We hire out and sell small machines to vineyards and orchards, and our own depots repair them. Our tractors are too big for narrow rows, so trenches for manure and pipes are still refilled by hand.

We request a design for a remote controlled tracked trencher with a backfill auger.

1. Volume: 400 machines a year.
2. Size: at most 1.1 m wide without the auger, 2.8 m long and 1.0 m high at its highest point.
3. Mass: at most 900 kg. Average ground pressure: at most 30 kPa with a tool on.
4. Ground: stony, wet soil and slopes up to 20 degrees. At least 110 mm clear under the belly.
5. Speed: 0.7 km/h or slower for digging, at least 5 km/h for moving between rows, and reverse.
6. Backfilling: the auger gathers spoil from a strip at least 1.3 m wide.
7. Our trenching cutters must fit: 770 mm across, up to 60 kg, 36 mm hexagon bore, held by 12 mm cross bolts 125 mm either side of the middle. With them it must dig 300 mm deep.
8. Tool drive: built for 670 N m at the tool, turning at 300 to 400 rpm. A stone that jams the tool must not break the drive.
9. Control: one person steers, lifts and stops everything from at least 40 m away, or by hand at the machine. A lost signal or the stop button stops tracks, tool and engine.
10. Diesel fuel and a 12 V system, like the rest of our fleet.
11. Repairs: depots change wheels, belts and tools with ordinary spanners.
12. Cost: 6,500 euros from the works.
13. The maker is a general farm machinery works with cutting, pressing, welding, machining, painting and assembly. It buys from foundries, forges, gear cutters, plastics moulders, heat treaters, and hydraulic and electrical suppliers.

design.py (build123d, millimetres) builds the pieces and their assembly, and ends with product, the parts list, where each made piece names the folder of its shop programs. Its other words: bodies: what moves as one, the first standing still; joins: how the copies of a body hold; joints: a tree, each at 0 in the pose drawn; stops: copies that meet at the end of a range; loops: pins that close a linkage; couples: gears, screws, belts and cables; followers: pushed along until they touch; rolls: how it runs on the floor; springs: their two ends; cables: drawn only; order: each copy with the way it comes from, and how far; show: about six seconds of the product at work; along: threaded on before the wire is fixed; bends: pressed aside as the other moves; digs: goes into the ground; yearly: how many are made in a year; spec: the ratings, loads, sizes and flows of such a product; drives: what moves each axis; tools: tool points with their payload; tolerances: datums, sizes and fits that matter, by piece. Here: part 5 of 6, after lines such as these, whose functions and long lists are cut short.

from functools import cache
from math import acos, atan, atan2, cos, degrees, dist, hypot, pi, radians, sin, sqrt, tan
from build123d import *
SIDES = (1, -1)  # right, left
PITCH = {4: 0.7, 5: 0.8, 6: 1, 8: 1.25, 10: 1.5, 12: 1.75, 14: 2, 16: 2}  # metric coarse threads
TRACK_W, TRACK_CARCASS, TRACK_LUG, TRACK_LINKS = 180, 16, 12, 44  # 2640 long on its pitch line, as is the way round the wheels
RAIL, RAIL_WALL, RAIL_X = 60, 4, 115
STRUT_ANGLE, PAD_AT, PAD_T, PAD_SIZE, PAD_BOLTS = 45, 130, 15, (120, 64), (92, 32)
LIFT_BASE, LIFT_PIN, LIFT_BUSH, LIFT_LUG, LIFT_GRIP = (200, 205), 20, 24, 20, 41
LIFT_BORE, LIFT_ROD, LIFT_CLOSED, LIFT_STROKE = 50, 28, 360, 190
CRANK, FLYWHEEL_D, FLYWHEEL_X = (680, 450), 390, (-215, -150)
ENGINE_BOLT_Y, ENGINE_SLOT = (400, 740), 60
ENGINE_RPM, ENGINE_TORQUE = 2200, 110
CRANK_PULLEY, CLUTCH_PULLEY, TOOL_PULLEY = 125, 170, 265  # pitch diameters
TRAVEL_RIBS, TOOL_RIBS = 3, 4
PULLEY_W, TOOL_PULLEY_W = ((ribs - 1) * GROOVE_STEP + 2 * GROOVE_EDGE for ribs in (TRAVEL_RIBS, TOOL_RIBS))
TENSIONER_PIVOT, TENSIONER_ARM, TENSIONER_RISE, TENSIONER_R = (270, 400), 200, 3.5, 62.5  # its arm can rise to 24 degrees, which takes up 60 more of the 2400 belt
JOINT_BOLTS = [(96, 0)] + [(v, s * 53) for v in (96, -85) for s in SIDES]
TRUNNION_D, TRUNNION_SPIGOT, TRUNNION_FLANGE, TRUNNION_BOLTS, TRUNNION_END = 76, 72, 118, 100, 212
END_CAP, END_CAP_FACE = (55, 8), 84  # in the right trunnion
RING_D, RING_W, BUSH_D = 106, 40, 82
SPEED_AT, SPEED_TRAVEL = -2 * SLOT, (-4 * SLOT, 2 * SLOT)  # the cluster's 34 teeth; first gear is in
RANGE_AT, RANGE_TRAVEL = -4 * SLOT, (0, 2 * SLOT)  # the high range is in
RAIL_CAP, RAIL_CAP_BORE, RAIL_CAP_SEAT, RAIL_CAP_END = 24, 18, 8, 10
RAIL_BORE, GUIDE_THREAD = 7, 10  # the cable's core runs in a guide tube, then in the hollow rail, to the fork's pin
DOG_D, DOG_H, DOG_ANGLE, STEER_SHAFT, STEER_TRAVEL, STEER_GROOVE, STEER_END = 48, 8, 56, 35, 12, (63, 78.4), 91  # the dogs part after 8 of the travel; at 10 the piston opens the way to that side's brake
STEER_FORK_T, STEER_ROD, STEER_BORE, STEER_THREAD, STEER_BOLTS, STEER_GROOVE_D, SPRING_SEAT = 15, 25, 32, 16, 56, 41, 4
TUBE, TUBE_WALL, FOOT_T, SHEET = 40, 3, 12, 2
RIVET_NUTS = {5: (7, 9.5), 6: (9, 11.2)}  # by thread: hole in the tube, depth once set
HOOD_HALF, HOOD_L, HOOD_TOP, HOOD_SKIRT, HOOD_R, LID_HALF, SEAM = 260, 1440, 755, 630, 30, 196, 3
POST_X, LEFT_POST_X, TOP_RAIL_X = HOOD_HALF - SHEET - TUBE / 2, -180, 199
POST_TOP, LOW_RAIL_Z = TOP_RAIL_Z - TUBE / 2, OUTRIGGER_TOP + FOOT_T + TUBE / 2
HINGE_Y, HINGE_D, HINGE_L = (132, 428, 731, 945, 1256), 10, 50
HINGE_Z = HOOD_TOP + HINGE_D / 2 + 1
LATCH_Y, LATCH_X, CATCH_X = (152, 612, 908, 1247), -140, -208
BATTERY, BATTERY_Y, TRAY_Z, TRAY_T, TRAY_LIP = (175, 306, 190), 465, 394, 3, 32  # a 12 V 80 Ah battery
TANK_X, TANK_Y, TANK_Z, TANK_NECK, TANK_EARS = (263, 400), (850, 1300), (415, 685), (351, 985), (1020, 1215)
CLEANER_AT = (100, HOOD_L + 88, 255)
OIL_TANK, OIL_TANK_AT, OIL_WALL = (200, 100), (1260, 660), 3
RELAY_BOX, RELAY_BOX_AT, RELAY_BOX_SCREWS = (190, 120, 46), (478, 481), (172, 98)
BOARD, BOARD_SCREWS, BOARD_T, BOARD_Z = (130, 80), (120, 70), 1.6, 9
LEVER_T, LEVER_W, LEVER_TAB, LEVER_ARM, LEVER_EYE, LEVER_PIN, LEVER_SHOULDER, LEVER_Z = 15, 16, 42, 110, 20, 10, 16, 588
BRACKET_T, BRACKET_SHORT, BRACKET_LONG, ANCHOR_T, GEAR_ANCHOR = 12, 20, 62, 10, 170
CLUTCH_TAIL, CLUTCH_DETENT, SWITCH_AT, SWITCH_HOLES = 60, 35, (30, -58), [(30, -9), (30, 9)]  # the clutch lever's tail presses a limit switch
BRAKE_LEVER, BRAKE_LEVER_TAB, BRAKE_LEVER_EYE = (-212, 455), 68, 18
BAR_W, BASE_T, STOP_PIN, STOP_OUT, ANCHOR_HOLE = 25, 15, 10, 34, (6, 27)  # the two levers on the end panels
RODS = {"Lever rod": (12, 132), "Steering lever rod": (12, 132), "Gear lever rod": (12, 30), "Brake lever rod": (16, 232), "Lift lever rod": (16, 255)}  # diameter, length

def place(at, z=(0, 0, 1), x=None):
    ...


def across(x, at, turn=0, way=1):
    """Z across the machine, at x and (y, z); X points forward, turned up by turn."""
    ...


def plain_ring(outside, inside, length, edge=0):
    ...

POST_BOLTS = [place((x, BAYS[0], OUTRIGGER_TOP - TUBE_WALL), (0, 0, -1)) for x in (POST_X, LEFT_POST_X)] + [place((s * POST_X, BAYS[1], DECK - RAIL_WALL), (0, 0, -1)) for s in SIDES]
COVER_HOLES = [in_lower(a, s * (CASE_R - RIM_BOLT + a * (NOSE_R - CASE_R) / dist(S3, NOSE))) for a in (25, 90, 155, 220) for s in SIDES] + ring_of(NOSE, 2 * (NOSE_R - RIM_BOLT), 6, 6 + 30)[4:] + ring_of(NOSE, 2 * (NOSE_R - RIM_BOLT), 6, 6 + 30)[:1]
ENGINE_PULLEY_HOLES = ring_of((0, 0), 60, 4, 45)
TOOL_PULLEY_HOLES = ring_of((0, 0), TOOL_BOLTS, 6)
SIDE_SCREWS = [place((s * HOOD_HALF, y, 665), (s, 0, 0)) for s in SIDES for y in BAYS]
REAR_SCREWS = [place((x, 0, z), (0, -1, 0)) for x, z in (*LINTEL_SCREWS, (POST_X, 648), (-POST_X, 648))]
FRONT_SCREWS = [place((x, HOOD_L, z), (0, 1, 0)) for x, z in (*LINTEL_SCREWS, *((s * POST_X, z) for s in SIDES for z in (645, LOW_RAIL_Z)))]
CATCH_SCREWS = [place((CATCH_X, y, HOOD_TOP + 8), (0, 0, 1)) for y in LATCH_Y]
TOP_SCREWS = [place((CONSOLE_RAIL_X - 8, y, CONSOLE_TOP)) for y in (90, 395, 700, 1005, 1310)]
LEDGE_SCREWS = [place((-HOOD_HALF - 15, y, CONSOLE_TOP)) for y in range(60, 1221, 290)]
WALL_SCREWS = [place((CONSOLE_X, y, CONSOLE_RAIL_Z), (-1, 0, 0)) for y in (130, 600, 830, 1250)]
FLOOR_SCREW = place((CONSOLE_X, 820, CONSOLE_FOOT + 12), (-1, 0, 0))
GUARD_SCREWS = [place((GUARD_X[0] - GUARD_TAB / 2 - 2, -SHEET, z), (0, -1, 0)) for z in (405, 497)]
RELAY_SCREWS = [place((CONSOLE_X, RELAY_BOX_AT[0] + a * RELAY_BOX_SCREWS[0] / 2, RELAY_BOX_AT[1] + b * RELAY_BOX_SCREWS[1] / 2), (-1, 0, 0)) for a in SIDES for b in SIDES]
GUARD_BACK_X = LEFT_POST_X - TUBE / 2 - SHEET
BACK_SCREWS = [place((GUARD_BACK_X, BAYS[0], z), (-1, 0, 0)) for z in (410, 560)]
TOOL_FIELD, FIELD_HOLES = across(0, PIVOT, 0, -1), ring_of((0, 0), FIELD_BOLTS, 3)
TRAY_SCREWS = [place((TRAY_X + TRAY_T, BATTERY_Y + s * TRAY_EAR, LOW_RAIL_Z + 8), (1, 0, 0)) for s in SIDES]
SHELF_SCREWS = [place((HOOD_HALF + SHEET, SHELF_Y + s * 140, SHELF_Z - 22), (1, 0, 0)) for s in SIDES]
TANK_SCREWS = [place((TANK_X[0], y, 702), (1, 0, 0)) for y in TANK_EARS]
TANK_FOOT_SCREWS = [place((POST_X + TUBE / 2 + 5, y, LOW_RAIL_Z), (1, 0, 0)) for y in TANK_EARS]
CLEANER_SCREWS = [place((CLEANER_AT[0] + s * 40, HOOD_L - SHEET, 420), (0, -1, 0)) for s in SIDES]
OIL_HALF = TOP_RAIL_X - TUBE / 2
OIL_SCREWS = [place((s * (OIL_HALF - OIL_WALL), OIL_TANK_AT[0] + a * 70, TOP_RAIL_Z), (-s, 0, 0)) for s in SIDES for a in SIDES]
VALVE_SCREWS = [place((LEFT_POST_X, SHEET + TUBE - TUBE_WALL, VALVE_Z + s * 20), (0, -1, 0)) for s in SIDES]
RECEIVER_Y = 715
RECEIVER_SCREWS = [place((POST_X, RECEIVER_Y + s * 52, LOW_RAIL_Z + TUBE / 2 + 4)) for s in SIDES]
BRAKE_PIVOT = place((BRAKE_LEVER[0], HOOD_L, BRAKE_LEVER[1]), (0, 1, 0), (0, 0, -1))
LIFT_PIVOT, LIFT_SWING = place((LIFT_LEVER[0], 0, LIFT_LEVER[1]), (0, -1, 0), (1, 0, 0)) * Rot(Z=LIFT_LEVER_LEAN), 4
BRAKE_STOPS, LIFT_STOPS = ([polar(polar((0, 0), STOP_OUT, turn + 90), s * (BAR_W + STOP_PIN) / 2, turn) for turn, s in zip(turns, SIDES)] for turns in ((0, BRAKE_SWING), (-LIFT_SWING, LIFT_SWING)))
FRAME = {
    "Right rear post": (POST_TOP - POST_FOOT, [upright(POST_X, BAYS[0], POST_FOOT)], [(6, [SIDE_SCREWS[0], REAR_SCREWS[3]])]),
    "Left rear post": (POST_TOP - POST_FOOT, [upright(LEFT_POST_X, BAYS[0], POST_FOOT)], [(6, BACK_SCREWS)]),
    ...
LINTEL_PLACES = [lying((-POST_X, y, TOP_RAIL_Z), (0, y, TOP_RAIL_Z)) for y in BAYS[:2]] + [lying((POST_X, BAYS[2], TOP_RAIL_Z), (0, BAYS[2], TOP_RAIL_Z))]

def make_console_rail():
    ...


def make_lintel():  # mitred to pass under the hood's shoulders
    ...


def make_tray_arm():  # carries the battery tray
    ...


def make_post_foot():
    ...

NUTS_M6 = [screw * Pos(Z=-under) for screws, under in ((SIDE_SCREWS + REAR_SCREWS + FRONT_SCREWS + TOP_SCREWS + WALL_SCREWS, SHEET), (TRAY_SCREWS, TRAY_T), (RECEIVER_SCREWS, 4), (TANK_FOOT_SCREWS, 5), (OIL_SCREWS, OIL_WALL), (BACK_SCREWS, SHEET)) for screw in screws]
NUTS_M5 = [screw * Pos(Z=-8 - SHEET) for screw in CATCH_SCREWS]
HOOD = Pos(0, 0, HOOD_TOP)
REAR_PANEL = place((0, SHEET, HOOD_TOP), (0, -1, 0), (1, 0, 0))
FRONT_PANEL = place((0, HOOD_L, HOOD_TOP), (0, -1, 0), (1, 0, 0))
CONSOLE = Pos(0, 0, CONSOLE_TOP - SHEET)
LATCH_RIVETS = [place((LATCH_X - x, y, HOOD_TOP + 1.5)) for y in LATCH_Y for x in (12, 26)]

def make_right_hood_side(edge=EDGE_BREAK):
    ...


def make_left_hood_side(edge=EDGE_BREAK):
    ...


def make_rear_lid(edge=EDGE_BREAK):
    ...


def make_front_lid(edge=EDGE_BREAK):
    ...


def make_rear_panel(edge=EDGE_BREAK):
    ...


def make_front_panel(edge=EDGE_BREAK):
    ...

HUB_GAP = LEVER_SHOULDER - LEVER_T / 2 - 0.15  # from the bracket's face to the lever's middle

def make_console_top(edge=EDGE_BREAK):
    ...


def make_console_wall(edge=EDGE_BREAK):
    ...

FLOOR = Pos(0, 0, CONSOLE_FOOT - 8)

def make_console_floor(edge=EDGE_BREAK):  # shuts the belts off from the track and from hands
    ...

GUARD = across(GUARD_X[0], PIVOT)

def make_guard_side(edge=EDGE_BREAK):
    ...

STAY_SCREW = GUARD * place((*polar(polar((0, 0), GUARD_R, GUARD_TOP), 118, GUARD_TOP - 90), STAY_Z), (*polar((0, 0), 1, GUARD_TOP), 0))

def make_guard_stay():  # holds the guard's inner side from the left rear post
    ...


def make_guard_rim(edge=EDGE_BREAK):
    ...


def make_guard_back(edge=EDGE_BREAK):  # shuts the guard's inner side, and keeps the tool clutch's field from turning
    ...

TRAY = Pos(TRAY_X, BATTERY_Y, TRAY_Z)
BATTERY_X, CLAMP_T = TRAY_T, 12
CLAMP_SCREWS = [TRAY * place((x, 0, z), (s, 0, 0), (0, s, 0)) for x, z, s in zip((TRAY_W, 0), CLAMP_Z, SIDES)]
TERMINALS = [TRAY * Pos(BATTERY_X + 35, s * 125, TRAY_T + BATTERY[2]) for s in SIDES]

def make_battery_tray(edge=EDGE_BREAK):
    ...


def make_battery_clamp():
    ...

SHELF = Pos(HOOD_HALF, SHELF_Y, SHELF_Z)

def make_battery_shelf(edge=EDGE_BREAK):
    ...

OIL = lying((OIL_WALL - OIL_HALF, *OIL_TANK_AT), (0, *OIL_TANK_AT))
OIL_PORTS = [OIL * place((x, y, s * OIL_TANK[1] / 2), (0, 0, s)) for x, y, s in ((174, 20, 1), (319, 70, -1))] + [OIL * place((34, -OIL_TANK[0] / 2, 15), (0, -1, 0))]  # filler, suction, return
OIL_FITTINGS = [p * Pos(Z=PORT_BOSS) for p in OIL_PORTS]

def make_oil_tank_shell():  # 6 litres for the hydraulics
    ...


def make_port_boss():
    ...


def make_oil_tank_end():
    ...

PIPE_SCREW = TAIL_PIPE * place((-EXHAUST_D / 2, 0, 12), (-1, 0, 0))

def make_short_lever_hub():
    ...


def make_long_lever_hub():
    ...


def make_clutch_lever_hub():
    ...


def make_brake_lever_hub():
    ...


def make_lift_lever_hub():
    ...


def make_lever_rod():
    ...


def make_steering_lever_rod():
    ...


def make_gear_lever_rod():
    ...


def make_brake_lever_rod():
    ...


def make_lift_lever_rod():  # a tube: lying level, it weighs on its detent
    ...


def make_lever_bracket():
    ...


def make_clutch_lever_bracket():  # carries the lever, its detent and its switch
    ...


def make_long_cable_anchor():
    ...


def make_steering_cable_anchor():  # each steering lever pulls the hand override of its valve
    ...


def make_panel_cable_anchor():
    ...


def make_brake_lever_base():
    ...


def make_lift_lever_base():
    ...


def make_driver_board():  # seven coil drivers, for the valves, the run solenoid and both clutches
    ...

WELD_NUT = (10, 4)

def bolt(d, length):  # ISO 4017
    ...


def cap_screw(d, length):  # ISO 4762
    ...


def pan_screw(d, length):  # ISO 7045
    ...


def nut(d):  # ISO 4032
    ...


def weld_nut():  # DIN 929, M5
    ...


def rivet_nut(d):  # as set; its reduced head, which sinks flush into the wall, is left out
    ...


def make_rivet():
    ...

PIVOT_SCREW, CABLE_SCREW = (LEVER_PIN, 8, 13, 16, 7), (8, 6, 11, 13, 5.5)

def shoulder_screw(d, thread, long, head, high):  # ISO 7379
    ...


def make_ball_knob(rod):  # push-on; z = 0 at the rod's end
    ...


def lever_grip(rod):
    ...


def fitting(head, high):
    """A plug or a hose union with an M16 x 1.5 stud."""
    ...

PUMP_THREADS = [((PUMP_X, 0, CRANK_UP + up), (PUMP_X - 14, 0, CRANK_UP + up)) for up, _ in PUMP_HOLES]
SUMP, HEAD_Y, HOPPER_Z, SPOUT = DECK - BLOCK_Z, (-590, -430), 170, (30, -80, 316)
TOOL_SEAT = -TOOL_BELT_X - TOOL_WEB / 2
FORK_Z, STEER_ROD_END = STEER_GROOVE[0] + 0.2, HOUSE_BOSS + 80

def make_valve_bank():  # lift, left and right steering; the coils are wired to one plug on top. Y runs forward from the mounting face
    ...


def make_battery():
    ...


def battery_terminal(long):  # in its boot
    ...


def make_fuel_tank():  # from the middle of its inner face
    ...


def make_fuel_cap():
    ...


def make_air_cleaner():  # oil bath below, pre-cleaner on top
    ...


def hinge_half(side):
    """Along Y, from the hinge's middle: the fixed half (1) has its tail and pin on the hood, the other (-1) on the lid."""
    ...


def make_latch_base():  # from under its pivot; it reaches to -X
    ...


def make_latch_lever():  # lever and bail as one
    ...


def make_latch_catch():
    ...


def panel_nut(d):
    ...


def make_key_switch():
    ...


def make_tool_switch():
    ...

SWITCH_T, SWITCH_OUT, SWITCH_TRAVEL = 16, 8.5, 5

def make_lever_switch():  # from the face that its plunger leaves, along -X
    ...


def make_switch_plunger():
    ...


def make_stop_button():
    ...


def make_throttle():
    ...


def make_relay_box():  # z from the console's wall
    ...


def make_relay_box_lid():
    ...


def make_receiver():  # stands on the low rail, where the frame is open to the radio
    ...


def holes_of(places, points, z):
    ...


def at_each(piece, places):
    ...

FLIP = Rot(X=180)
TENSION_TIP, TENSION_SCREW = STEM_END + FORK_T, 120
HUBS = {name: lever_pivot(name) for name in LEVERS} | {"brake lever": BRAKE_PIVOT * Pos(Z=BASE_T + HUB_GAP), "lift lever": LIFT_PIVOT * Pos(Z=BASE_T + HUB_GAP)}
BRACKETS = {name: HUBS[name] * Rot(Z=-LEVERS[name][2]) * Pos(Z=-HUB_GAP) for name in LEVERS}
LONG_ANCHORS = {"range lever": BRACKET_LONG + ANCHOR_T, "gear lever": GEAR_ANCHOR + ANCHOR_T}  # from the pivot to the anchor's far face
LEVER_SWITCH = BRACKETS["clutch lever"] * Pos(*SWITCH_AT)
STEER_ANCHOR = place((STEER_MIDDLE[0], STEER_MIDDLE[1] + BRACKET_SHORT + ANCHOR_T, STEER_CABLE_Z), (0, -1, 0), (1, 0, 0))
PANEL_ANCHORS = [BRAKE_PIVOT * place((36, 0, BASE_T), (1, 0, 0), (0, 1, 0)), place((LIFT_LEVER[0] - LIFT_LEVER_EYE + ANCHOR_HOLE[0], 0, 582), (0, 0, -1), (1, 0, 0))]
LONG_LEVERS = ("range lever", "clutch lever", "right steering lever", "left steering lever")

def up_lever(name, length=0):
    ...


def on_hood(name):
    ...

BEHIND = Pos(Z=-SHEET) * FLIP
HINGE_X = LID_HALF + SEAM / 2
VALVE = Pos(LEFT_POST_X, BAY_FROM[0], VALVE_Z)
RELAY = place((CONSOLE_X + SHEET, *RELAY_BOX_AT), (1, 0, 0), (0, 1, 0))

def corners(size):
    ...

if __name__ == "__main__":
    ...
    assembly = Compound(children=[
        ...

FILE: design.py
        *at_each(make_console_rail(), FRAME["Console rail"][1]),  # Console rail
        *at_each(make_lintel(), LINTEL_PLACES),  # Lintel
        *at_each(make_post_foot(), [Pos(p.position + (0, 0, high)) for p, high in zip(POST_BOLTS, (TUBE_WALL, TUBE_WALL, RAIL_WALL, RAIL_WALL))]),  # Post foot
        *at_each(make_tray_arm(), [TRAY * place((0, s * 100, 0), (0, -1, 0), (1, 0, 0)) for s in SIDES]),  # Tray arm
        GUARD * make_guard_stay(),  # Guard stay-1
        *at_each(rivet_nut(6), NUTS_M6),  # Rivet nut
        *at_each(rivet_nut(5), NUTS_M5),  # Catch nut
        *at_each(cap_screw(12, 16), POST_BOLTS),  # Post bolt
        HOOD * make_right_hood_side(),  # Right hood side-1
        HOOD * make_left_hood_side(),  # Left hood side-1
        HOOD * make_rear_lid(),  # Rear lid-1
        HOOD * make_front_lid(),  # Front lid-1
        REAR_PANEL * make_rear_panel(),  # Rear panel-1
        FRONT_PANEL * make_front_panel(),  # Front panel-1
        CONSOLE * make_console_top(),  # Console top-1
        CONSOLE * make_console_wall(),  # Console wall-1
        FLOOR * make_console_floor(),  # Console floor-1
        GUARD * make_guard_side(),  # Guard side-1
        GUARD * make_guard_rim(),  # Guard rim-1
        GUARD * make_guard_back(),  # Guard back-1
        *at_each(pan_screw(6, 16), BACK_SCREWS),  # Guard back screw
        *at_each(pan_screw(6, 16), SIDE_SCREWS),  # Side screw
        *at_each(pan_screw(6, 16), REAR_SCREWS + FRONT_SCREWS),  # Panel screw
        *at_each(bolt(6, 16), TOP_SCREWS + WALL_SCREWS),  # Console screw
        *at_each(bolt(5, 12), LEDGE_SCREWS),  # Ledge screw
        *at_each(weld_nut(), [p * Pos(Z=-2 * SHEET) * FLIP for p in LEDGE_SCREWS]),  # Ledge nut
        *at_each(bolt(6, 12), GUARD_SCREWS + SHELF_SCREWS),  # Guard screw
        STAY_SCREW * bolt(6, 12),  # Stay screw-1
        *at_each(nut(6), [p * Pos(Z=-2 * SHEET) * FLIP for p in GUARD_SCREWS + SHELF_SCREWS]),  # Guard nut
        FLOOR_SCREW * bolt(6, 12),  # Floor screw-1
        FLOOR_SCREW * Pos(Z=-2 * SHEET) * FLIP * nut(6),  # Floor nut-1
        *at_each(hinge_half(1), [Pos(HINGE_X, y, HINGE_Z) for y in HINGE_Y]),  # Hinge pin half
        *at_each(hinge_half(-1), [Pos(HINGE_X, y, HINGE_Z) for y in HINGE_Y]),  # Hinge eye half
        *at_each(make_latch_base(), [HOOD * Pos(LATCH_X, y) for y in LATCH_Y]),  # Latch base
        *at_each(make_latch_lever(), [HOOD * Pos(LATCH_X, y) for y in LATCH_Y]),  # Latch lever
        *at_each(make_latch_catch(), [HOOD * Pos(CATCH_X, y) for y in LATCH_Y]),  # Latch catch
        *at_each(make_rivet(), LATCH_RIVETS),  # Latch rivet
        *at_each(pan_screw(5, 20), CATCH_SCREWS),  # Catch screw
        TRAY * make_battery_tray(),  # Battery tray-1
        *at_each(pan_screw(6, 16), TRAY_SCREWS),  # Tray screw
        TRAY * Pos(BATTERY_X, 0, TRAY_T) * make_battery(),  # Battery-1
        *at_each(make_battery_clamp(), [p * Pos(Z=-TRAY_T - CLAMP_T) for p in CLAMP_SCREWS]),  # Battery clamp
        *at_each(bolt(8, 12), CLAMP_SCREWS),  # Clamp bolt
        TERMINALS[0] * battery_terminal(42),  # Plus terminal-1
        TERMINALS[1] * battery_terminal(20),  # Minus terminal-1
        SHELF * make_battery_shelf(),  # Battery shelf-1
        Pos(TANK_X[0], sum(TANK_Y) / 2, sum(TANK_Z) / 2) * make_fuel_tank(),  # Fuel tank-1
        Pos(*TANK_NECK, TANK_Z[1] + 38) * make_fuel_cap(),  # Fuel cap-1
        *at_each(bolt(8, 16), TANK_SCREWS),  # Tank bolt
        *at_each(nut(8), [p * Pos(Z=-3 - SHEET) * FLIP for p in TANK_SCREWS]),  # Tank nut
        *at_each(pan_screw(6, 16), TANK_FOOT_SCREWS),  # Tank foot screw
        Pos(*CLEANER_AT) * make_air_cleaner(),  # Air cleaner-1
        *at_each(bolt(8, 16), CLEANER_SCREWS),  # Cleaner bolt
        OIL * make_oil_tank_shell(),  # Oil tank shell-1
        *at_each(make_oil_tank_end(), [across(x, OIL_TANK_AT) for x in (OIL_HALF - OIL_WALL, -OIL_HALF)]),  # Oil tank end
        *at_each(pan_screw(6, 16), OIL_SCREWS),  # Oil tank screw
        *at_each(make_port_boss(), OIL_PORTS),  # Port boss
        OIL_FITTINGS[0] * fitting(34, 26),  # Oil filler-1
        *at_each(fitting(16, 22), OIL_FITTINGS[1:]),  # Hose union
        VALVE * make_valve_bank(),  # Valve bank-1
        *at_each(cap_screw(8, 16), VALVE_SCREWS),  # Valve bolt

        *at_each(make_long_lever_hub(), [HUBS[name] for name in LONG_ANCHORS]),  # Long lever hub
        HUBS["clutch lever"] * make_clutch_lever_hub(),  # Clutch lever hub-1
        *at_each(make_short_lever_hub(), [HUBS[name] for name in ("right steering lever", "left steering lever")]),  # Short lever hub
        HUBS["brake lever"] * make_brake_lever_hub(),  # Brake lever hub-1
        HUBS["lift lever"] * make_lift_lever_hub(),  # Lift lever hub-1
        *at_each(make_lever_rod(), [up_lever(name) for name in LONG_LEVERS[:2]]),  # Lever rod
        *at_each(make_steering_lever_rod(), [up_lever(name) for name in LONG_LEVERS[2:]]),  # Steering lever rod
        up_lever("gear lever") * make_gear_lever_rod(),  # Gear lever rod-1
        up_lever("brake lever") * make_brake_lever_rod(),  # Brake lever rod-1
        up_lever("lift lever") * make_lift_lever_rod(),  # Lift lever rod-1
        *at_each(lever_grip(RODS["Lever rod"][0]), [up_lever(name, RODS["Lever rod"][1]) for name in LONG_LEVERS]),  # Lever grip
        up_lever("lift lever", RODS["Lift lever rod"][1]) * lever_grip(RODS["Lift lever rod"][0]),  # Lift grip-1
        up_lever("gear lever", RODS["Gear lever rod"][1]) * make_ball_knob(RODS["Gear lever rod"][0]),  # Gear knob-1
        up_lever("brake lever", RODS["Brake lever rod"][1]) * make_ball_knob(RODS["Brake lever rod"][0]),  # Brake knob-1
        *at_each(make_lever_bracket(), [p * Pos(Z=-BRACKET_T) * Rot(Y=180) if name.startswith("right") else p for name, p in BRACKETS.items() if name != "clutch lever"]),  # Lever bracket
        BRACKETS["clutch lever"] * make_clutch_lever_bracket(),  # Clutch lever bracket-1
        LEVER_SWITCH * make_lever_switch(),  # Lever switch-1
        LEVER_SWITCH * make_switch_plunger(),  # Switch plunger-1
        *at_each(pan_screw(4, 25), holes_of([LEVER_SWITCH], SWITCH_HOLES, SWITCH_T)),  # Switch screw
        *at_each(make_long_cable_anchor(), [BRACKETS[name] * place((reach, 0, 0), (-1, 0, 0), (0, 0, 1)) for name, reach in LONG_ANCHORS.items()]),  # Long cable anchor
        STEER_ANCHOR * make_steering_cable_anchor(),  # Steering cable anchor-1
        *at_each(make_panel_cable_anchor(), PANEL_ANCHORS),  # Panel cable anchor
        BRAKE_PIVOT * make_brake_lever_base(),  # Brake lever base-1
        LIFT_PIVOT * make_lift_lever_base(),  # Lift lever base-1
        *at_each(shoulder_screw(*PIVOT_SCREW), [p * Pos(Z=LEVER_SHOULDER - HUB_GAP) for p in HUBS.values()]),  # Lever pivot screw
        HUBS["brake lever"] * Pos(0, BRAKE_LEVER_EYE, LEVER_T / 2 + LEVER_SHOULDER) * shoulder_screw(*CABLE_SCREW),  # Brake cable screw-1
        *at_each(plain_ring(STOP_PIN, 0, 30, 0.8), holes_of([BRAKE_PIVOT], BRAKE_STOPS, 0) + holes_of([LIFT_PIVOT], LIFT_STOPS, 0)),  # Stop pin
        on_hood("key") * make_key_switch(),  # Key switch-1
        on_hood("tool") * make_tool_switch(),  # Tool switch-1
        on_hood("stop") * make_stop_button(),  # Emergency stop button-1
        on_hood("throttle") * make_throttle(),  # Throttle-1
        on_hood("key") * BEHIND * panel_nut(20),  # Key switch nut-1
        on_hood("tool") * BEHIND * panel_nut(20),  # Tool switch nut-1
        on_hood("stop") * BEHIND * panel_nut(22),  # Stop button nut-1
        on_hood("throttle") * BEHIND * nut(8),  # Throttle nut-1
        RELAY * make_relay_box(),  # Relay box-1
        RELAY * make_relay_box_lid(),  # Relay box lid-1
        *at_each(bolt(5, 12), RELAY_SCREWS + holes_of([RELAY], corners(RELAY_BOX_SCREWS), RELAY_BOX[2])),  # Relay box screw
        RELAY * Pos(Z=BOARD_Z) * make_driver_board(),  # Driver board-1
        *at_each(pan_screw(3, 8), holes_of([RELAY], corners(BOARD_SCREWS), BOARD_Z + BOARD_T)),  # Board screw
        Pos(POST_X, RECEIVER_Y, LOW_RAIL_Z + TUBE / 2) * make_receiver(),  # Radio receiver-1
        *at_each(pan_screw(6, 16), RECEIVER_SCREWS),  # Receiver screw
    ])


# ---------------------------------------------------------------- the product
def n(name, *numbers):
    """Copies by their numbers; one copy, if none is given."""
    return [f"{name}-{k}" for k in numbers or (1,)]


def run(name, last, first=1):
    return n(name, *range(first, last + 1))


def one(*names):
    return [f"{name}-1" for name in names]


def made(material, finish, *names, **more):
    return {name: {"folder": name.lower().replace(" ", "_"), "material": material, "finish": finish, **more} for name in names}


def standard(size, *names, finish="zinc steel", lock="thread lock"):
    """Screws go in locked: the diesel shakes. The lock also seals those whose holes run through to the oil."""
    return {name: {"bought": f"{size}, {lock}" if lock and not size.startswith(("ISO4032", "ISO2338")) else size, "finish": finish} for name in names}


def unit(title, material, finish, grams, **more):
    return {"bought": title, "material": material, "finish": finish, "grams": grams, **more}


def thread(d, a, b, male=False, pitch=None):
    return {"male": male, "d": d, "pitch": pitch or PITCH[d], "from": list(a), "to": list(b)}


def bearing(name, size, grams, kind="sealed ball"):
    return {f"{name} {ring} ring": unit(f"{kind} bearing {size}", "bearing steel", "steel", round(grams * share)) for ring, share in (("inner", 0.35), ("outer", 0.65))}


BLACK, GREEN, ZINC, STEEL, RED = "black paint", "#1fa84a paint", "zinc steel", "steel", "#d8322a plastic"
S235, S355, GEAR_STEEL, SHAFT_STEEL = "mild steel S235", "structural steel S355", "case-hardening steel 16MnCr5", "alloy steel 42CrMo4"
DIESEL = f"diesel engine, single cylinder, water cooled, 25.7 kW at {ENGINE_RPM} rpm, {ENGINE_TORQUE} N m, 12 V starter with relay, generator, run solenoid, self-priming fuel feed pump and pump drive"
LIFT_CYLINDER = f"hydraulic cylinder {LIFT_BORE}/{LIFT_ROD} x {LIFT_STROKE}, fork ends for {LIFT_PIN} mm pins, 140 bar"
STEER_CYLINDER = f"hydraulic cylinder {STEER_BORE}/{STEER_ROD} x {STEER_TRAVEL}, single acting, through rod in long guides, throttled inlet, sequence port at 10 mm, 140 bar"
FUEL_TANK = "ribbed steel fuel tank 15 l, with ears, tap and vented bayonet cap"
PLUNGER = "ball plunger M10 x 19, slot, steel, 20 to 40 N"
HEAVY_PLUNGER = "ball plunger M10 x 19, slot, steel, heavy spring, 55 to 100 N"
TRAVEL_CLUTCH = f"electromagnetic clutch with pulley {TRAVEL_RIBS} x B {CLUTCH_PULLEY}, 200 N m, 12 V 4 A, spring brake 40 N m"
TOOL_CLUTCH = "electromagnetic clutch with pulley flange, bore 27, 300 N m, 12 V 4 A, spring brake 20 N m"
BELT_TENSIONER = f"belt tensioner, sprung arm {TENSIONER_ARM}, 80 N m, 30 degrees of travel, with flat roller {2 * TENSIONER_R:g} x {TOOL_PULLEY_W:g}"
LIMIT_SWITCH = "limit switch with plunger, 1 NO + 1 NC, 5 A, IP67"
STUD = [thread(16, (0, 0, 0), (0, 0, -12), True, 1.5)]

PIECES = {
    **made(S235, BLACK, "Track beam", "Rear cross member", "Front cross member", "Engine rail", "Rail stub", "Strut", "Strut pad", "Gusset", "Right outrigger", "Left outrigger", "Cylinder lug", "Gearbox mount", "Torque stay", "Tensioner post",
           "Tension sleeve", "Carrier bracket", "Track guide", "Idler fork", "Idler stem", "Stem plate", "Case cover", "Case lid", "Port boss",
           "Right flight", "Left flight", "Battery tray", "Oil tank shell", "Oil tank end"),
    **made(S235, BLACK, "Tension plate", threads=[thread(16, (0, 0, 0), (0, 0, PAD_T))]),
    **made(S355, BLACK, "Shift lever", "Tine shank", "Auger sleeve", "Auger tube"),
    **made("wear steel 450 HB", BLACK, "Tine point"),
    **made("ductile iron", BLACK, "Track roller", "Idler wheel", "Trunnion bracket", "Right trunnion", "Left trunnion", "Axle housing", "Input housing", "Nose housing",
           "Right gearbox half", "Left gearbox half", "Upper gear case", "Lower gear case"),
    **made("cast iron", BLACK, "Engine pulley", "Tool pulley"),
    **made("steel C45", BLACK, "Sprocket", "Bearing cap", "Speed rail cap", "Range rail cap"),
    **made("steel C45", STEEL, "Wheel axle", "Idler pin", "Reverse pin", "Speed rail", "Range rail", "Speed fork", "Range fork", "Range sleeve", "Idler spacer", "Middle spacer", "Steering fork", "Spring seat", "Axle sleeve"),
    **made(SHAFT_STEEL, STEEL, "Travel input shaft", "Layshaft", "Range shaft", "Steering shaft", "Half axle", "Tool input shaft", "Arm shaft", "Output shaft", "Lift pin"),
    **made(GEAR_STEEL, STEEL, "Speed sleeve", "Ring gear 25", "Ring gear 34", "Ring gear 51", "Fixed gear 17", "Fixed gear 34", "Fixed gear 43", "Fixed gear 51", "Range pinion", "Reverse idler", "Centre gear",
           "Steering pinion", "Final gear", "Sliding pinion", "First wheel", "Train gear", "Idler gear", "Output gear"),
    **made(S235, STEEL, "End spacer", "Long spacer", "Short spacer", "Wide spacer"),
    **made(S355, STEEL, "Shift crank", "Shift pin"),
    **made("spring steel", STEEL, "Steering spring"),
    **made("brass C360", "brass", "Shift bush"),
    **made("stainless steel 304", "stainless steel", "Tail pipe"),
    **made(S235, GREEN, *FRAME, "Lintel", "Post foot", "Tray arm", "Guard stay", "Lever bracket", "Clutch lever bracket", "Long cable anchor", "Steering cable anchor", "Panel cable anchor"),
    **made(S355, GREEN, "Brake lever base", "Lift lever base"),
    **made("steel DC01", GREEN, "Right hood side", "Left hood side", "Rear lid", "Front lid", "Rear panel", "Front panel", "Console top", "Console wall", "Console floor", "Guard side", "Guard rim", "Guard back", "Battery shelf"),
    **made(S355, ZINC, "Long lever hub", "Short lever hub", "Clutch lever hub", "Brake lever hub", "Lift lever hub", *RODS),
    **made(S235, ZINC, "Battery clamp"),
    **made("FR4", "green", "Driver board"),
    "Pipe bolt": {"bought": "ISO4017 M6x12", "finish": "stainless steel"},  # too hot for thread lock; goes in with anti-seize
    **standard("ISO4017 M6x16", "Cap bolt", "Console screw"),
    **standard("ISO4017 M8x12", "Clamp bolt"),
    **standard("ISO4017 M8x16", "Tank bolt", "Cleaner bolt", "Field bolt"),
    **standard("ISO4017 M8x20", "Guide bolt", "Input housing bolt", "Clutch bolt", "Lid bolt"),
    **standard("ISO4017 M8x25", "Tool pulley bolt"),
    **standard("ISO4017 M12x25", "End bolt"),
    **standard("ISO4017 M12x30", "Wheel bolt", "Joint bolt"),
    **standard("ISO4017 M12x35", "Bracket bolt"),
    **standard("ISO4017 M12x65", "Auger bolt"),
    **standard("ISO4017 M12x80", "Tensioner bolt"),
    **standard("ISO4017 M16x30", "Tine bolt", "Engine bolt"),
    **standard(f"ISO4017 M16x{TENSION_SCREW}", "Tension screw", lock=None),
    **standard("ISO4762 M6x16", "Steering cylinder screw", "Brake screw", finish="blackened steel"),
    **standard("ISO4762 M6x20", "Pump screw", "Cover screw", finish="blackened steel"),
    **standard("ISO4762 M8x16", "Valve bolt", finish="blackened steel"),
    **standard("ISO4762 M8x20", "Nose screw", "Trunnion bolt", finish="blackened steel"),
    **standard("ISO4762 M10x25", "Gearbox screw", finish="blackened steel"),
    **standard("ISO4762 M10x30", "Axle housing screw", finish="blackened steel"),
    **standard("ISO4762 M10x40", "Mount screw", finish="blackened steel"),
    **standard("ISO4762 M12x16", "Post bolt", finish="blackened steel"),
    **standard("ISO4762 M12x25", "Torque stay screw", finish="blackened steel"),
    **standard("ISO4762 M12x35", "Pulley bolt", finish="blackened steel"),
    **standard("ISO7045 M3x8", "Board screw", lock="nylon patch"),  # thread lock would crack the ABS of box and receiver
    **standard("ISO4017 M5x12", "Relay box screw", lock="nylon patch"),
    **standard("ISO7045 M6x16", "Receiver screw", lock="nylon patch"),
    **standard("ISO7045 M4x25", "Switch screw"),
    **standard("ISO4017 M5x12", "Ledge screw"),
    **standard("ISO7045 M5x20", "Catch screw"),
    **standard("ISO4017 M6x12", "Guard screw", "Stay screw", "Floor screw"),
    **standard("ISO7045 M6x16", "Side screw", "Panel screw", "Tray screw", "Tank foot screw", "Oil tank screw", "Guard back screw"),
    **standard("ISO4032 M6", "Guard nut", "Floor nut"),
    **standard("ISO4032 M8", "Tank nut", "Throttle nut"),
    **standard("ISO4032 M12", "Auger nut"),
    **standard("ISO4032 M16", "Tension lock nut"),
    **standard("ISO2338 8x18", "Dowel", finish=STEEL),
    **standard("ISO4026 M10x10", "Cap plug", finish="blackened steel"),
    **standard("ISO4026 M8x12", "Collar screw", finish="blackened steel"),
    **bearing("Wheel bearing", "6204-2RS", 106), **bearing("Gearbox bearing", "6205-2RS", 128), **bearing("Steering bearing", "NJ205", 140, "cylindrical roller"),
    # Bearings that are tight on both rings have the larger clearance C3
    **bearing("Arm bearing", "NJ205 C3", 140, "cylindrical roller"), **bearing("Idler bearing", "NJ205", 140, "cylindrical roller"),
    **bearing("Input bearing", "6206 C3", 200), **bearing("Pinion bearing", "NJ206 C3", 210, "cylindrical roller"), **bearing("Axle bearing", "6207 C3", 290), **bearing("Output bearing", "NJ209 C3", 440, "cylindrical roller"),
    "Wheel seal": unit("rotary shaft seal 25 x 47 x 7, double lip, nbr", "rubber", "black rubber", 18),
    "Wheel sleeve": unit("hardened and ground sleeve LR 20 x 25 x 12.5", "bearing steel", STEEL, 16),
    "Input seal": unit("rotary shaft seal 25 x 40 x 7, type AS, nbr", "rubber", "black rubber", 11),
    "Trunnion seal": unit("rotary shaft seal 30 x 47 x 7, type AS, nbr", "rubber", "black rubber", 14),
    "Trunnion end cap": unit(f"gearbox end cap {END_CAP[0]} x {END_CAP[1]}, type VK, nbr on a steel cup", "rubber", "black rubber", 24),
    "Shift seal": unit("rotary shaft seal 14 x 22 x 4, type A, nbr", "rubber", "black rubber", 2),
    "Axle seal": unit("rotary shaft seal 42 x 72 x 10, type AS, nbr", "rubber", "black rubber", 50),
    "Output seal": unit("rotary shaft seal 45 x 62 x 8, double lip, nbr", "rubber", "black rubber", 25),
    **{name: unit(f"blind rivet nut M{d}, reduced head, sheet 0.5-3, steel", "zinc steel", ZINC, grams, set=True, threads=[thread(d, (0, 0, -TUBE_WALL - 1.5), (0, 0, -RIVET_NUTS[d][1]))]) for name, d, grams in (("Rivet nut", 6, 3), ("Catch nut", 5, 2))},
    "Ledge nut": unit("hexagon weld nut M5", "mild steel", GREEN, 2, threads=[thread(5, (0, 0, 0), (0, 0, WELD_NUT[1]))]),
    "Clutch key": unit("parallel key DIN6885 A 6 x 6 x 50, steel C45", "steel C45", STEEL, 14),
    "Pulley key": unit("parallel key DIN6885 A 8 x 7 x 50, steel C45", "steel C45", STEEL, 21),
    "End washer": unit("thick washer 13 x 37 x 6, hardened", "steel", ZINC, 44),
    "Engine washer": unit("thick washer DIN 7349 17 x 40 x 6", "steel", ZINC, 48),
    "Wheel washer": unit("thick washer DIN 7349 13 x 30 x 6", "steel", ZINC, 27),
    "Clutch washer": unit("large washer 8.4 x 30 x 3", "steel", ZINC, 15),
    "Spring pin": unit("spring pin ISO 8752 4 x 28", "spring steel", "blackened steel", 2),
    "Pinion spring pin": unit("spring pin ISO 8752 6 x 40", "spring steel", "blackened steel", 6),
    "Reverse bush": unit("sintered bush 16 x 20 x 30", "bronze", "bronze", 24),
    "Trunnion bush": unit(f"bronze bush {TRUNNION_D} x {BUSH_D} x {RING_W}, graphite plugged", "bronze", "bronze", 250),
    "Lift bush": unit(f"bronze bush {LIFT_PIN} x {LIFT_BUSH} x {LIFT_LUG}, graphite plugged", "bronze", "bronze", 22),
    **{f"{name} cable guide": unit(f"push-pull cable end fitting M10, with guide tube for {high - low} stroke", "steel", ZINC, grams, threads=[thread(GUIDE_THREAD, (0, 0, 0), (0, 0, 1 - RAIL_CAP_END), True)])
       for name, (low, high), grams in (("Speed", SPEED_TRAVEL, 20), ("Range", RANGE_TRAVEL, 15))},
    "Ball plunger": unit(PLUNGER, "mild steel", "blackened steel", 8.89, threads=[thread(10, (0, 0, -19), (0, 0, 0), True)]),
    "Plunger ball": unit(PLUNGER, "hardened steel", STEEL, 0.883),
    "Heavy ball plunger": unit(HEAVY_PLUNGER, "mild steel", "blackened steel", 8.89, threads=[thread(10, (0, 0, -19), (0, 0, 0), True)]),
    "Heavy plunger ball": unit(HEAVY_PLUNGER, "hardened steel", STEEL, 0.883),
    **{name: unit(f"shoulder screw {d} x {LEVER_SHOULDER}, M{m}, ISO 7379, 12.9, zinc flake, thread lock", "steel", ZINC, grams, threads=[thread(m, (0, 0, -LEVER_SHOULDER), (0, 0, -LEVER_SHOULDER - long), True)])
       for name, (d, m, long, *_), grams in (("Lever pivot screw", PIVOT_SCREW, 24), ("Brake cable screw", CABLE_SCREW, 13))},
    "Stop pin": unit("hardened dowel pin 10 m6 x 30, steel, ISO 8734", "hardened steel", STEEL, 18),
    "Latch rivet": unit("blind rivet 4 x 8, steel", "steel", ZINC, 1, set=True),
    "Circlip": unit("shaft circlip DIN 471 20 x 1.2, groove 19 x 1.3", "spring steel", "blackened steel", 1.308),
    **{f"{name} switch nut": unit("panel nut M20 x 1.5", "brass", "chrome", 8, threads=[thread(20, (0, 0, 0), (0, 0, 4), pitch=1.5)]) for name in ("Key", "Tool")},
    "Stop button nut": unit("panel nut M22 x 1.5", "brass", "chrome", 9, threads=[thread(22, (0, 0, 0), (0, 0, 4), pitch=1.5)]),
    "Oil plug": unit("oil level plug M16 x 1.5, with face seal", "steel", ZINC, 35, threads=STUD),
    "Filler plug": unit("filler plug with breather valve M16 x 1.5, with face seal", "steel", ZINC, 45, threads=STUD),
    "Drain plug": unit("screw plug DIN908 M12x1.5, steel, hexagon socket 6, with face seal", "steel", ZINC, 14, threads=[thread(12, (0, 0, 0), (0, 0, -12), True, 1.5)]),
    "Breather": unit("gearbox breather M16 x 1.5", "steel", STEEL, 60, threads=STUD),
    "Oil filler": unit("filler breather cap M16 x 1.5", "steel", "black plastic", 60, threads=STUD),
    "Hose union": unit("hose union M16 x 1.5 with strainer", "steel", ZINC, 45, threads=STUD),
    "Rubber track": unit(f"rubber track {TRACK_W} x 60 x {TRACK_LINKS}, steel cords and iron cores", "rubber", "#3a3835 rubber", 26000),
    "Travel belt": unit("banded cogged V-belt 3 x BX 1440, 17 x 11", "rubber", "black rubber", 1000),
    "Tool belt": unit("banded cogged V-belt 4 x XPB 2400, 16.3 x 13", "rubber", "black rubber", 2400),
    "Engine block": unit(DIESEL, "cast iron", "#26282a paint", 136000, threads=[thread(16, (s * RAIL_X, y - CRANK[0], SUMP), (s * RAIL_X, y - CRANK[0], SUMP + 26)) for s in SIDES for y in ENGINE_BOLT_Y] + [thread(6, *ends) for ends in PUMP_THREADS]),
    "Crankshaft": unit(DIESEL, "cast iron", "#26282a paint", 54000, threads=[thread(12, (*at, -FLYWHEEL_X[0]), (*at, -FLYWHEEL_X[0] - 24)) for at in ENGINE_PULLEY_HOLES]),
    "Water hopper": unit(DIESEL, "cast iron", "#c8282a paint", 10000),
    "Silencer": unit(DIESEL, "steel", "#55504a paint", 4000, threads=[thread(6, *(tuple((PIPE_SCREW * Pos(Z=z)).position) for z in (-1.1, -14)))]),
    "Steam hose": unit("moulded hose elbow 36 x 44, EPDM", "rubber", "#303032 rubber", 150),
    "Hose clip": unit("worm drive hose clip 32-50", "stainless steel", "stainless steel", 25),
    "Air cleaner": unit("oil-bath air cleaner with pre-cleaner", "steel", BLACK, 2600, threads=[thread(8, (s * 40, HOOD_L - CLEANER_AT[1], 420 - CLEANER_AT[2]), (s * 40, HOOD_L - CLEANER_AT[1] + 18, 420 - CLEANER_AT[2])) for s in SIDES]),
    "Fuel tank": unit(FUEL_TANK, "steel", "#1c1c1e paint", 4500),
    "Fuel cap": unit(FUEL_TANK, "PA6", "black plastic", 50),
    "Clutch pulley": unit(TRAVEL_CLUTCH, "steel", BLACK, 7000),
    "Clutch field": unit(TRAVEL_CLUTCH, "steel", ZINC, 1700, threads=[thread(8, (0, -33, -22), (0, -46, -22))]),
    "Tool clutch": unit(TOOL_CLUTCH, "steel", ZINC, 5500, threads=[thread(8, (*at, TOOL_SEAT), (*at, TOOL_SEAT - 16)) for at in TOOL_PULLEY_HOLES]),
    "Tool clutch field": unit(TOOL_CLUTCH, "steel", BLACK, 5000, threads=[thread(8, (*at, -GUARD_BACK_X), (*at, 18 - GUARD_BACK_X)) for at in FIELD_HOLES]),
    "Tensioner arm": unit(BELT_TENSIONER, "steel", BLACK, 2200),
    "Tensioner roller": unit(BELT_TENSIONER, "steel", ZINC, 1600),
    "Brake plate": unit("drum brake 102 x 30, two shoes, 14 mm wheel cylinder for mineral oil, parking cam", "steel", BLACK, 700),
    "Brake drum": unit("drum brake 102 x 30, two shoes, 14 mm wheel cylinder for mineral oil, parking cam", "cast iron", BLACK, 1000),
    "Pump body": unit("hydraulic gear pump 4 cc, 160 bar, tang drive", "aluminium", "aluminium", 1400),
    "Pump shaft": unit("hydraulic gear pump 4 cc, 160 bar, tang drive", "steel", STEEL, 70),
    "Valve bank": unit("valve bank, three sections, four 12 V 2 A coils, spring-centred spools with hand overrides, relief 140 bar, load check", "cast iron", "#44474a paint", 6000, threads=[thread(8, (0, 0, s * 20), (0, 20, s * 20)) for s in SIDES]),
    "Lift barrel": unit(LIFT_CYLINDER, "steel", BLACK, 3200),
    "Lift rod": unit(LIFT_CYLINDER, "steel, hard chromed", "chrome", 1900),

    "Steering cylinder": unit(STEER_CYLINDER, "steel", BLACK, 800),
    "Steering rod": unit(STEER_CYLINDER, "steel, hard chromed", "chrome", 620, threads=[thread(STEER_THREAD, (0, 0, FORK_Z), (0, 0, FORK_Z + STEER_FORK_T), True)]),
    "Hinge pin half": unit("weld-on drop hinge 10 x 50, teardrop section, 18 kg a pair", "steel", GREEN, 22),
    "Hinge eye half": unit("weld-on drop hinge 10 x 50, teardrop section, 18 kg a pair", "steel", GREEN, 18),
    "Latch base": unit("toggle latch 85 x 25, wire bail, zinc steel, 750 N", "zinc steel", ZINC, 10),
    "Latch lever": unit("toggle latch 85 x 25, wire bail, zinc steel, 750 N", "zinc steel", ZINC, 18),
    "Latch catch": unit("catch for toggle latch 85", "zinc steel", ZINC, 10),
    "Lever grip": unit("stretch-on lever grip 12 x 66, ribbed bore", "PVC", RED, 22),
    "Lift grip": unit("stretch-on lever grip 16 x 66, ribbed bore", "PVC", RED, 24),
    "Gear knob": unit("push-on ball knob 34, bore 12, with barbed steel ring", "PA6", RED, 22),
    "Brake knob": unit("push-on ball knob 34, bore 16, with barbed steel ring", "PA6", "black plastic", 20),
    "Shift knob": unit("push-on ball knob 34, bore 14, with barbed steel ring", "PA6", RED, 21),
    "Throttle": unit("friction throttle lever with cable", "steel", BLACK, 120, threads=[thread(8, (0, 0, -12), (0, 0, 0), True)]),
    "Battery": unit("lead-acid starter battery 12 V 80 Ah", "PP", "#1e1e20 plastic", 20000),
    "Plus terminal": unit("battery terminal clamp, positive, in a boot, 35 mm2 lead and an outlet with a 30 A fuse", "brass", "red plastic", 140),
    "Minus terminal": unit("battery terminal clamp, negative, in a boot, 35 mm2 lead", "brass", "black plastic", 80),
    "Key switch": unit("key starter switch 12 V 30 A, off-radio-hand-start", "zinc", "chrome", 90, threads=[thread(20, (0, 0, -12), (0, 0, 0), True, 1.5)]),
    "Tool switch": unit("push-pull switch 12 V 5 A, 1 NO + 1 NC, IP67", "PA6", "black plastic", 35, threads=[thread(20, (0, 0, -12), (0, 0, 0), True, 1.5)]),
    "Lever switch": unit(LIMIT_SWITCH, "zinc", "grey paint", 70),
    "Switch plunger": unit(LIMIT_SWITCH, "stainless steel", "stainless steel", 10),
    "Emergency stop button": unit("emergency stop button 22 mm for vehicles, latching, 1 NC, 12 V 30 A", "PA6", RED, 35, threads=[thread(22, (0, 0, -12), (0, 0, 0), True, 1.5)]),
    "Relay box": unit("enclosure 190 x 120 x 46, IP65, eight cable glands, brass inserts", "ABS", "grey plastic", 190,
                      threads=[thread(5, (*at, 0), (*at, RELAY_BOX[2] - 3)) for at in corners(RELAY_BOX_SCREWS)] + [thread(3, (*at, 1.5), (*at, BOARD_Z), pitch=0.5) for at in corners(BOARD_SCREWS)]),
    "Relay box lid": unit("lid for enclosure 190 x 120", "ABS", "grey plastic", 70),
    "Radio receiver": unit("radio receiver 433 MHz, 12 V 0.1 A, seven 12 V outputs that drop on loss of signal, sold with its hand transmitter, range 50 m", "ABS", "black plastic", 220),
}


def rings(name, *numbers):
    """The inner and the outer rings of these bearings."""
    return n(f"{name} bearing inner ring", *numbers), n(f"{name} bearing outer ring", *numbers)


def inner(name, *numbers):
    return rings(name, *numbers)[0]


def outer(name, *numbers):
    return rings(name, *numbers)[1]


HANDS = ("right", "left")
WHEELS = [f"{hand} {name}" for hand in HANDS for name in ("roller 1", "roller 2", "roller 3", "roller 4", "carrier roller")] + [f"{hand} idler" for hand in HANDS]
WHEEL_COPIES = run("Track roller", 10) + run("Idler wheel", 2)
LEVER_PIECES = {
    "range lever": ["Long lever hub-1", "Lever rod-1", "Lever grip-1"], "clutch lever": ["Clutch lever hub-1", "Lever rod-2", "Lever grip-2"], "gear lever": ["Long lever hub-2", "Gear lever rod-1", "Gear knob-1"],
    "right steering lever": ["Short lever hub-1", "Steering lever rod-1", "Lever grip-3"], "left steering lever": ["Short lever hub-2", "Steering lever rod-2", "Lever grip-4"],
    "brake lever": ["Brake lever hub-1", "Brake lever rod-1", "Brake knob-1"], "lift lever": ["Lift lever hub-1", "Lift lever rod-1", "Lift grip-1"],
}
PLUNGERS = list(zip(run("Ball plunger", 3) + run("Heavy ball plunger", 2), run("Plunger ball", 3) + run("Heavy plunger ball", 2)))

BODIES = {
    "chassis": one("Front cross member"),
    "crankshaft": one("Crankshaft", "Engine pulley", "Pump shaft") + run("Pulley bolt", 4),
    "tensioner": one("Tensioner roller"),
    "travel input": one("Travel input shaft", "Clutch key", "Clutch pulley", "Clutch washer", "Clutch bolt") + inner("Gearbox", 5, 6),
    "speed cluster": one("Speed sleeve", "Ring gear 25", "Ring gear 34"),
    "layshaft": one("Layshaft", "Fixed gear 17", "Fixed gear 34", "Fixed gear 51", "End spacer", "Wide spacer") + run("Fixed gear 43", 2) + run("Long spacer", 2) + run("Short spacer", 2) + inner("Gearbox", 2, 4),
    "reverse idler": one("Reverse idler", "Reverse bush"),
    "range shaft": one("Range shaft", "Range pinion", "Pinion spring pin") + inner("Gearbox", 1, 3),
    "range cluster": one("Range sleeve", "Ring gear 51") + n("Ring gear 34", 2),
    "speed rail": one("Speed rail", "Speed fork", "Spring pin"),
    "range rail": one("Range rail", "Range fork") + n("Spring pin", 2),
    "steering shaft": one("Steering shaft", "Centre gear") + run("Steering spring", 2) + run("Spring seat", 2) + inner("Steering", 1, 2),
    "arm": one("Upper gear case", "Lower gear case", "Case cover", "Case lid", "Breather", "Shift bush", "Shift seal", "Right trunnion", "Left trunnion", "Trunnion seal", "Trunnion end cap", "Tine shank", "Tine point")
    + run("Joint bolt", len(JOINT_BOLTS)) + run("Cover screw", len(COVER_HOLES)) + run("Lid bolt", 6) + run("Trunnion bolt", 12) + n("Dowel", 3, 4) + run("Bearing cap", 10, 7) + run("Cap bolt", 40, 25) + n("Ball plunger", 3)
    + outer("Input", 1) + outer("Pinion", 1) + outer("Arm", 1, 2, 3, 4) + inner("Idler", *range(1, 7)) + outer("Output", 1, 2) + run("Idler pin", 3) + run("Idler spacer", 6) + run("Middle spacer", 3) + n("Drain plug", 2) + run("End washer", 8, 6) + run("End bolt", 8, 6)
    + run("Nose housing", 2) + run("Nose screw", 12) + run("Output seal", 2) + run("Tine bolt", 2) + n("Lift bush", 2),
    "tool input": one("Tool input shaft", "Tool clutch", "Tool pulley") + run("Tool pulley bolt", 6) + ["Pulley key-1", "End washer-5", "End bolt-5"] + inner("Input", 1) + inner("Pinion", 1),
    "sliding pinion": one("Sliding pinion"),
    "shift lever": one("Shift lever", "Shift knob", "Shift crank", "Shift pin") + n("Spring pin", 3, 4),
    "first shaft": one("Arm shaft", "First wheel", "Train gear") + n("Long spacer", 3) + inner("Arm", 1, 3),
    "second shaft": ["Arm shaft-2", "Train gear-2"] + n("Long spacer", 4, 5) + inner("Arm", 2, 4),
    **{f"idler gear {k}": n("Idler gear", k) + outer("Idler", 2 * k - 1, 2 * k) for k in (1, 2, 3)},
    "auger": one("Output shaft", "Output gear") + inner("Output", 1, 2) + [c for name in ("Auger sleeve", "Auger tube", "Auger bolt", "Auger nut") for c in run(name, 2)] + run("Right flight", 3) + run("Left flight", 3),
    "lift barrel": one("Lift barrel", "Lift pin") + n("Circlip", 1, 3),
    "lift rod": ["Lift rod-1", "Lift pin-2"] + n("Circlip", 2, 4),
    "rear lid": one("Rear lid") + run("Hinge eye half", 3) + run("Latch base", 2) + run("Latch rivet", 4),
    "front lid": one("Front lid") + n("Hinge eye half", 4, 5) + n("Latch base", 3, 4) + run("Latch rivet", 8, 5),
    **{f"latch {k}": n("Latch lever", k) for k in range(1, 5)},
    **{f"detent {k}": [ball] for k, (_, ball) in enumerate(PLUNGERS, 1)},
    "switch plunger": one("Switch plunger"),
    **{name: [copy] + outer("Wheel", 2 * k + 1, 2 * k + 2) + n("Wheel seal", 2 * k + 1, 2 * k + 2) for k, (name, copy) in enumerate(zip(WHEELS, WHEEL_COPIES))},
    **LEVER_PIECES,
    "brake lever": LEVER_PIECES["brake lever"] + one("Brake cable screw"),
}
for k, hand in enumerate(HANDS, 1):
    BODIES[f"{hand} sprocket"] = [f"{name}-{k}" for name in ("Sprocket", "Half axle", "Axle sleeve", "Final gear", "Brake drum")] + n("End washer", k, k + 2) + n("End bolt", k, k + 2) + inner("Axle", 2 * k - 1, 2 * k)
    BODIES[f"{hand} steering pinion"] = n("Steering pinion", k)
    BODIES[f"{hand} steering fork"] = n("Steering fork", k) + n("Steering rod", k)
    BODIES[f"{hand} idler fork"] = [f"{name}-{k}" for name in ("Idler fork", "Idler stem", "Stem plate")] + n("Wheel axle", 10 + k) + [c for name in ("Wheel bolt", "Wheel washer", "Wheel sleeve", "Wheel bearing inner ring") for c in n(name, 19 + 2 * k, 20 + 2 * k)]
    BODIES[f"{hand} tension screw"] = n("Tension screw", k) + n("Tension lock nut", k)


def joined(kind, first, *others):
    return [[first, other, kind] for group in others for other in ([group] if isinstance(group, str) else group)]


def paired(kind, firsts, seconds):
    return [[a, b, kind] for a, b in zip(firsts, seconds)]


# The tube that each rivet nut is set in, and how many in a row
NUT_TUBES = [tube for tube, count in (
    ("Right rear post-1", 1), ("Middle post-1", 1), ("Right front post-1", 1), ("Corner stub-1", 1), ("Middle post-2", 1), ("Left front post-1", 1), ("Lintel-1", 3), ("Right rear post-1", 1), ("Corner stub-1", 1),
    ("Lintel-3", 3), ("Right front post-1", 2), ("Left front post-1", 2), ("Console rail-1", 9), ("Battery rail-1", 4), ("Tank rail-1", 2), ("Right front top rail-1", 2), ("Left front top rail-1", 2), ("Left rear post-1", 2),
    ("Left rear top rail-1", 2), ("Left front top rail-1", 2)) for _ in range(count)]
NUT_COPIES = run("Rivet nut", len(NUTS_M6)) + run("Catch nut", len(NUTS_M5))
# The gear cases' joint faces, caps, housings and axle sleeves go on with liquid gasket, and the rail caps with retaining compound; neither is drawn
JOINS = [
    *paired("stake", NUT_COPIES, NUT_TUBES),
    *joined("weld", "Battery rail-1", run("Tray arm", 2)), *joined("weld", "Left rear post-1", "Guard stay-1"), *joined("weld", "Oil tank shell-1", run("Port boss", 3)),
    *joined("clamp", "Battery-1", one("Plus terminal", "Minus terminal")),
    *joined("weld", "Rear cross member-1", run("Track beam", 2), run("Tension sleeve", 2), run("Engine rail", 2), run("Rail stub", 2), "Cylinder lug-1", "Tensioner post-1"),
    *joined("weld", "Front cross member-1", run("Track beam", 2), run("Engine rail", 2), run("Gearbox mount", 2), "Torque stay-1"),
    *(join for a, b in (("Rail stub", "Strut"), ("Strut", "Strut pad"), ("Strut", "Gusset"), ("Rail stub", "Gusset"), ("Track beam", "Tension sleeve"), ("Tension sleeve", "Tension plate"), ("Track beam", "Carrier bracket"),
                        ("Idler fork", "Idler stem"), ("Idler stem", "Stem plate"), ("Auger sleeve", "Auger tube")) for join in paired("weld", run(a, 2), run(b, 2))),
    *paired("weld", run("Gusset", 2), one("Right outrigger", "Left outrigger")),
    *joined("weld", "Auger tube-1", run("Right flight", 3)), *joined("weld", "Auger tube-2", run("Left flight", 3)),
    *(join for name in ("Right flight", "Left flight") for join in paired("weld", run(name, 2), n(name, 2, 3))),
    *joined("weld", "Tine shank-1", "Tine point-1"), *joined("weld", "Shift crank-1", "Shift pin-1"), *joined("weld", "Guard side-1", "Guard rim-1"), *joined("weld", "Console wall-1", "Console floor-1"),
    *joined("weld", "Lintel-1", one("Right rear post", "Left rear post", "Corner stub", "Left rear top rail", "Right rear top rail")),
    *joined("weld", "Lintel-2", run("Middle post", 2), one("Left rear top rail", "Right rear top rail", "Left front top rail", "Right front top rail")),
    *joined("weld", "Lintel-3", one("Right front post", "Left front post", "Left front top rail", "Right front top rail")),
    *joined("weld", "Battery rail-1", one("Right rear post", "Middle post")), *joined("weld", "Tank rail-1", one("Right front post", "Middle post")),
    *paired("weld", run("Console arm", 2), ["Middle post-2", "Left front post-1"]), *joined("weld", "Console rail-1", run("Console arm", 2)),
    *paired("weld", run("Post foot", 4), one("Right rear post", "Left rear post") + run("Middle post", 2)),
    *joined("weld", "Oil tank shell-1", run("Oil tank end", 2)), *joined("weld", "Console top-1", run("Lever bracket", 4), "Clutch lever bracket-1", run("Long cable anchor", 2)),
    *joined("weld", "Lever bracket-1", "Long cable anchor-1"), *joined("weld", "Steering cable anchor-1", n("Lever bracket", 3, 4)),
    *joined("weld", "Brake lever base-1", one("Front panel", "Panel cable anchor")), *joined("weld", "Rear panel-1", "Lift lever base-1", "Panel cable anchor-2"),
    *joined("press", "Brake lever base-1", run("Stop pin", 2)), *joined("press", "Lift lever base-1", n("Stop pin", 3, 4)),
    *joined("weld", "Left hood side-1", run("Ledge nut", 5)), *joined("weld", "Right hood side-1", run("Hinge pin half", 5)), *joined("weld", "Rear lid-1", run("Hinge eye half", 3)), *joined("weld", "Front lid-1", n("Hinge eye half", 4, 5)),
    *(join for hub, rod, grip in LEVER_PIECES.values() for join in ([hub, rod, "weld"], [rod, grip, "press"])),
    *(join for k, copy in enumerate(WHEEL_COPIES) for join in joined("press", copy, outer("Wheel", 2 * k + 1, 2 * k + 2), n("Wheel seal", 2 * k + 1, 2 * k + 2)) + joined("press", f"Wheel axle-{k + 1}", inner("Wheel", 2 * k + 1, 2 * k + 2), n("Wheel sleeve", 2 * k + 1, 2 * k + 2))),
    *joined("press", "Right gearbox half-1", "Reverse pin-1"), *joined("press", "Left gearbox half-1", run("Dowel", 2)), *paired("press", one("Cylinder lug", "Upper gear case"), run("Lift bush", 2)),
    *joined("press", "Input housing-1", "Input seal-1"), *joined("press", "Steering shaft-1", inner("Steering", 1, 2)),
    *(join for shaft, pair in (("Range shaft", (1, 3)), ("Layshaft", (2, 4)), ("Travel input shaft", (5, 6))) for join in joined("press", f"{shaft}-1", inner("Gearbox", *pair))),
    *joined("press", "Speed sleeve-1", one("Ring gear 25", "Ring gear 34")), *joined("press", "Range sleeve-1", "Ring gear 34-2", "Ring gear 51-1"), *joined("press", "Steering shaft-1", "Centre gear-1"),
    *joined("press", "Reverse idler-1", "Reverse bush-1"), *joined("press", "Range shaft-1", "Pinion spring pin-1"), *paired("press", one("Speed rail", "Range rail"), run("Spring pin", 2)),
    *(join for name in ("Speed rail cap", "Range rail cap") for join in paired("press", one("Right gearbox half", "Left gearbox half"), run(name, 2))),
    *(join for k in (1, 2) for join in joined("press", f"Axle housing-{k}", outer("Axle", 2 * k - 1, 2 * k), f"Axle seal-{k}") + joined("press", f"Half axle-{k}", inner("Axle", 2 * k - 1, 2 * k))),
    *(join for k in (1, 2) for join in joined("press", f"Nose housing-{k}", outer("Output", k), f"Output seal-{k}") + joined("press", f"Arm shaft-{k}", inner("Arm", k, k + 2))),
    *(join for k in (1, 2, 3) for join in joined("press", f"Idler gear-{k}", outer("Idler", 2 * k - 1, 2 * k))),
    *joined("press", "Upper gear case-1", outer("Arm", 1, 2, 3, 4), n("Dowel", 3, 4)), *joined("press", "Left trunnion-1", outer("Input", 1), "Trunnion seal-1"), *joined("press", "Right trunnion-1", outer("Pinion", 1), "Trunnion end cap-1"),
    *joined("press", "Tool input shaft-1", inner("Input", 1), inner("Pinion", 1)), *joined("press", "Output shaft-1", inner("Output", 1, 2)), *paired("press", run("Trunnion bracket", 2), run("Trunnion bush", 2)),
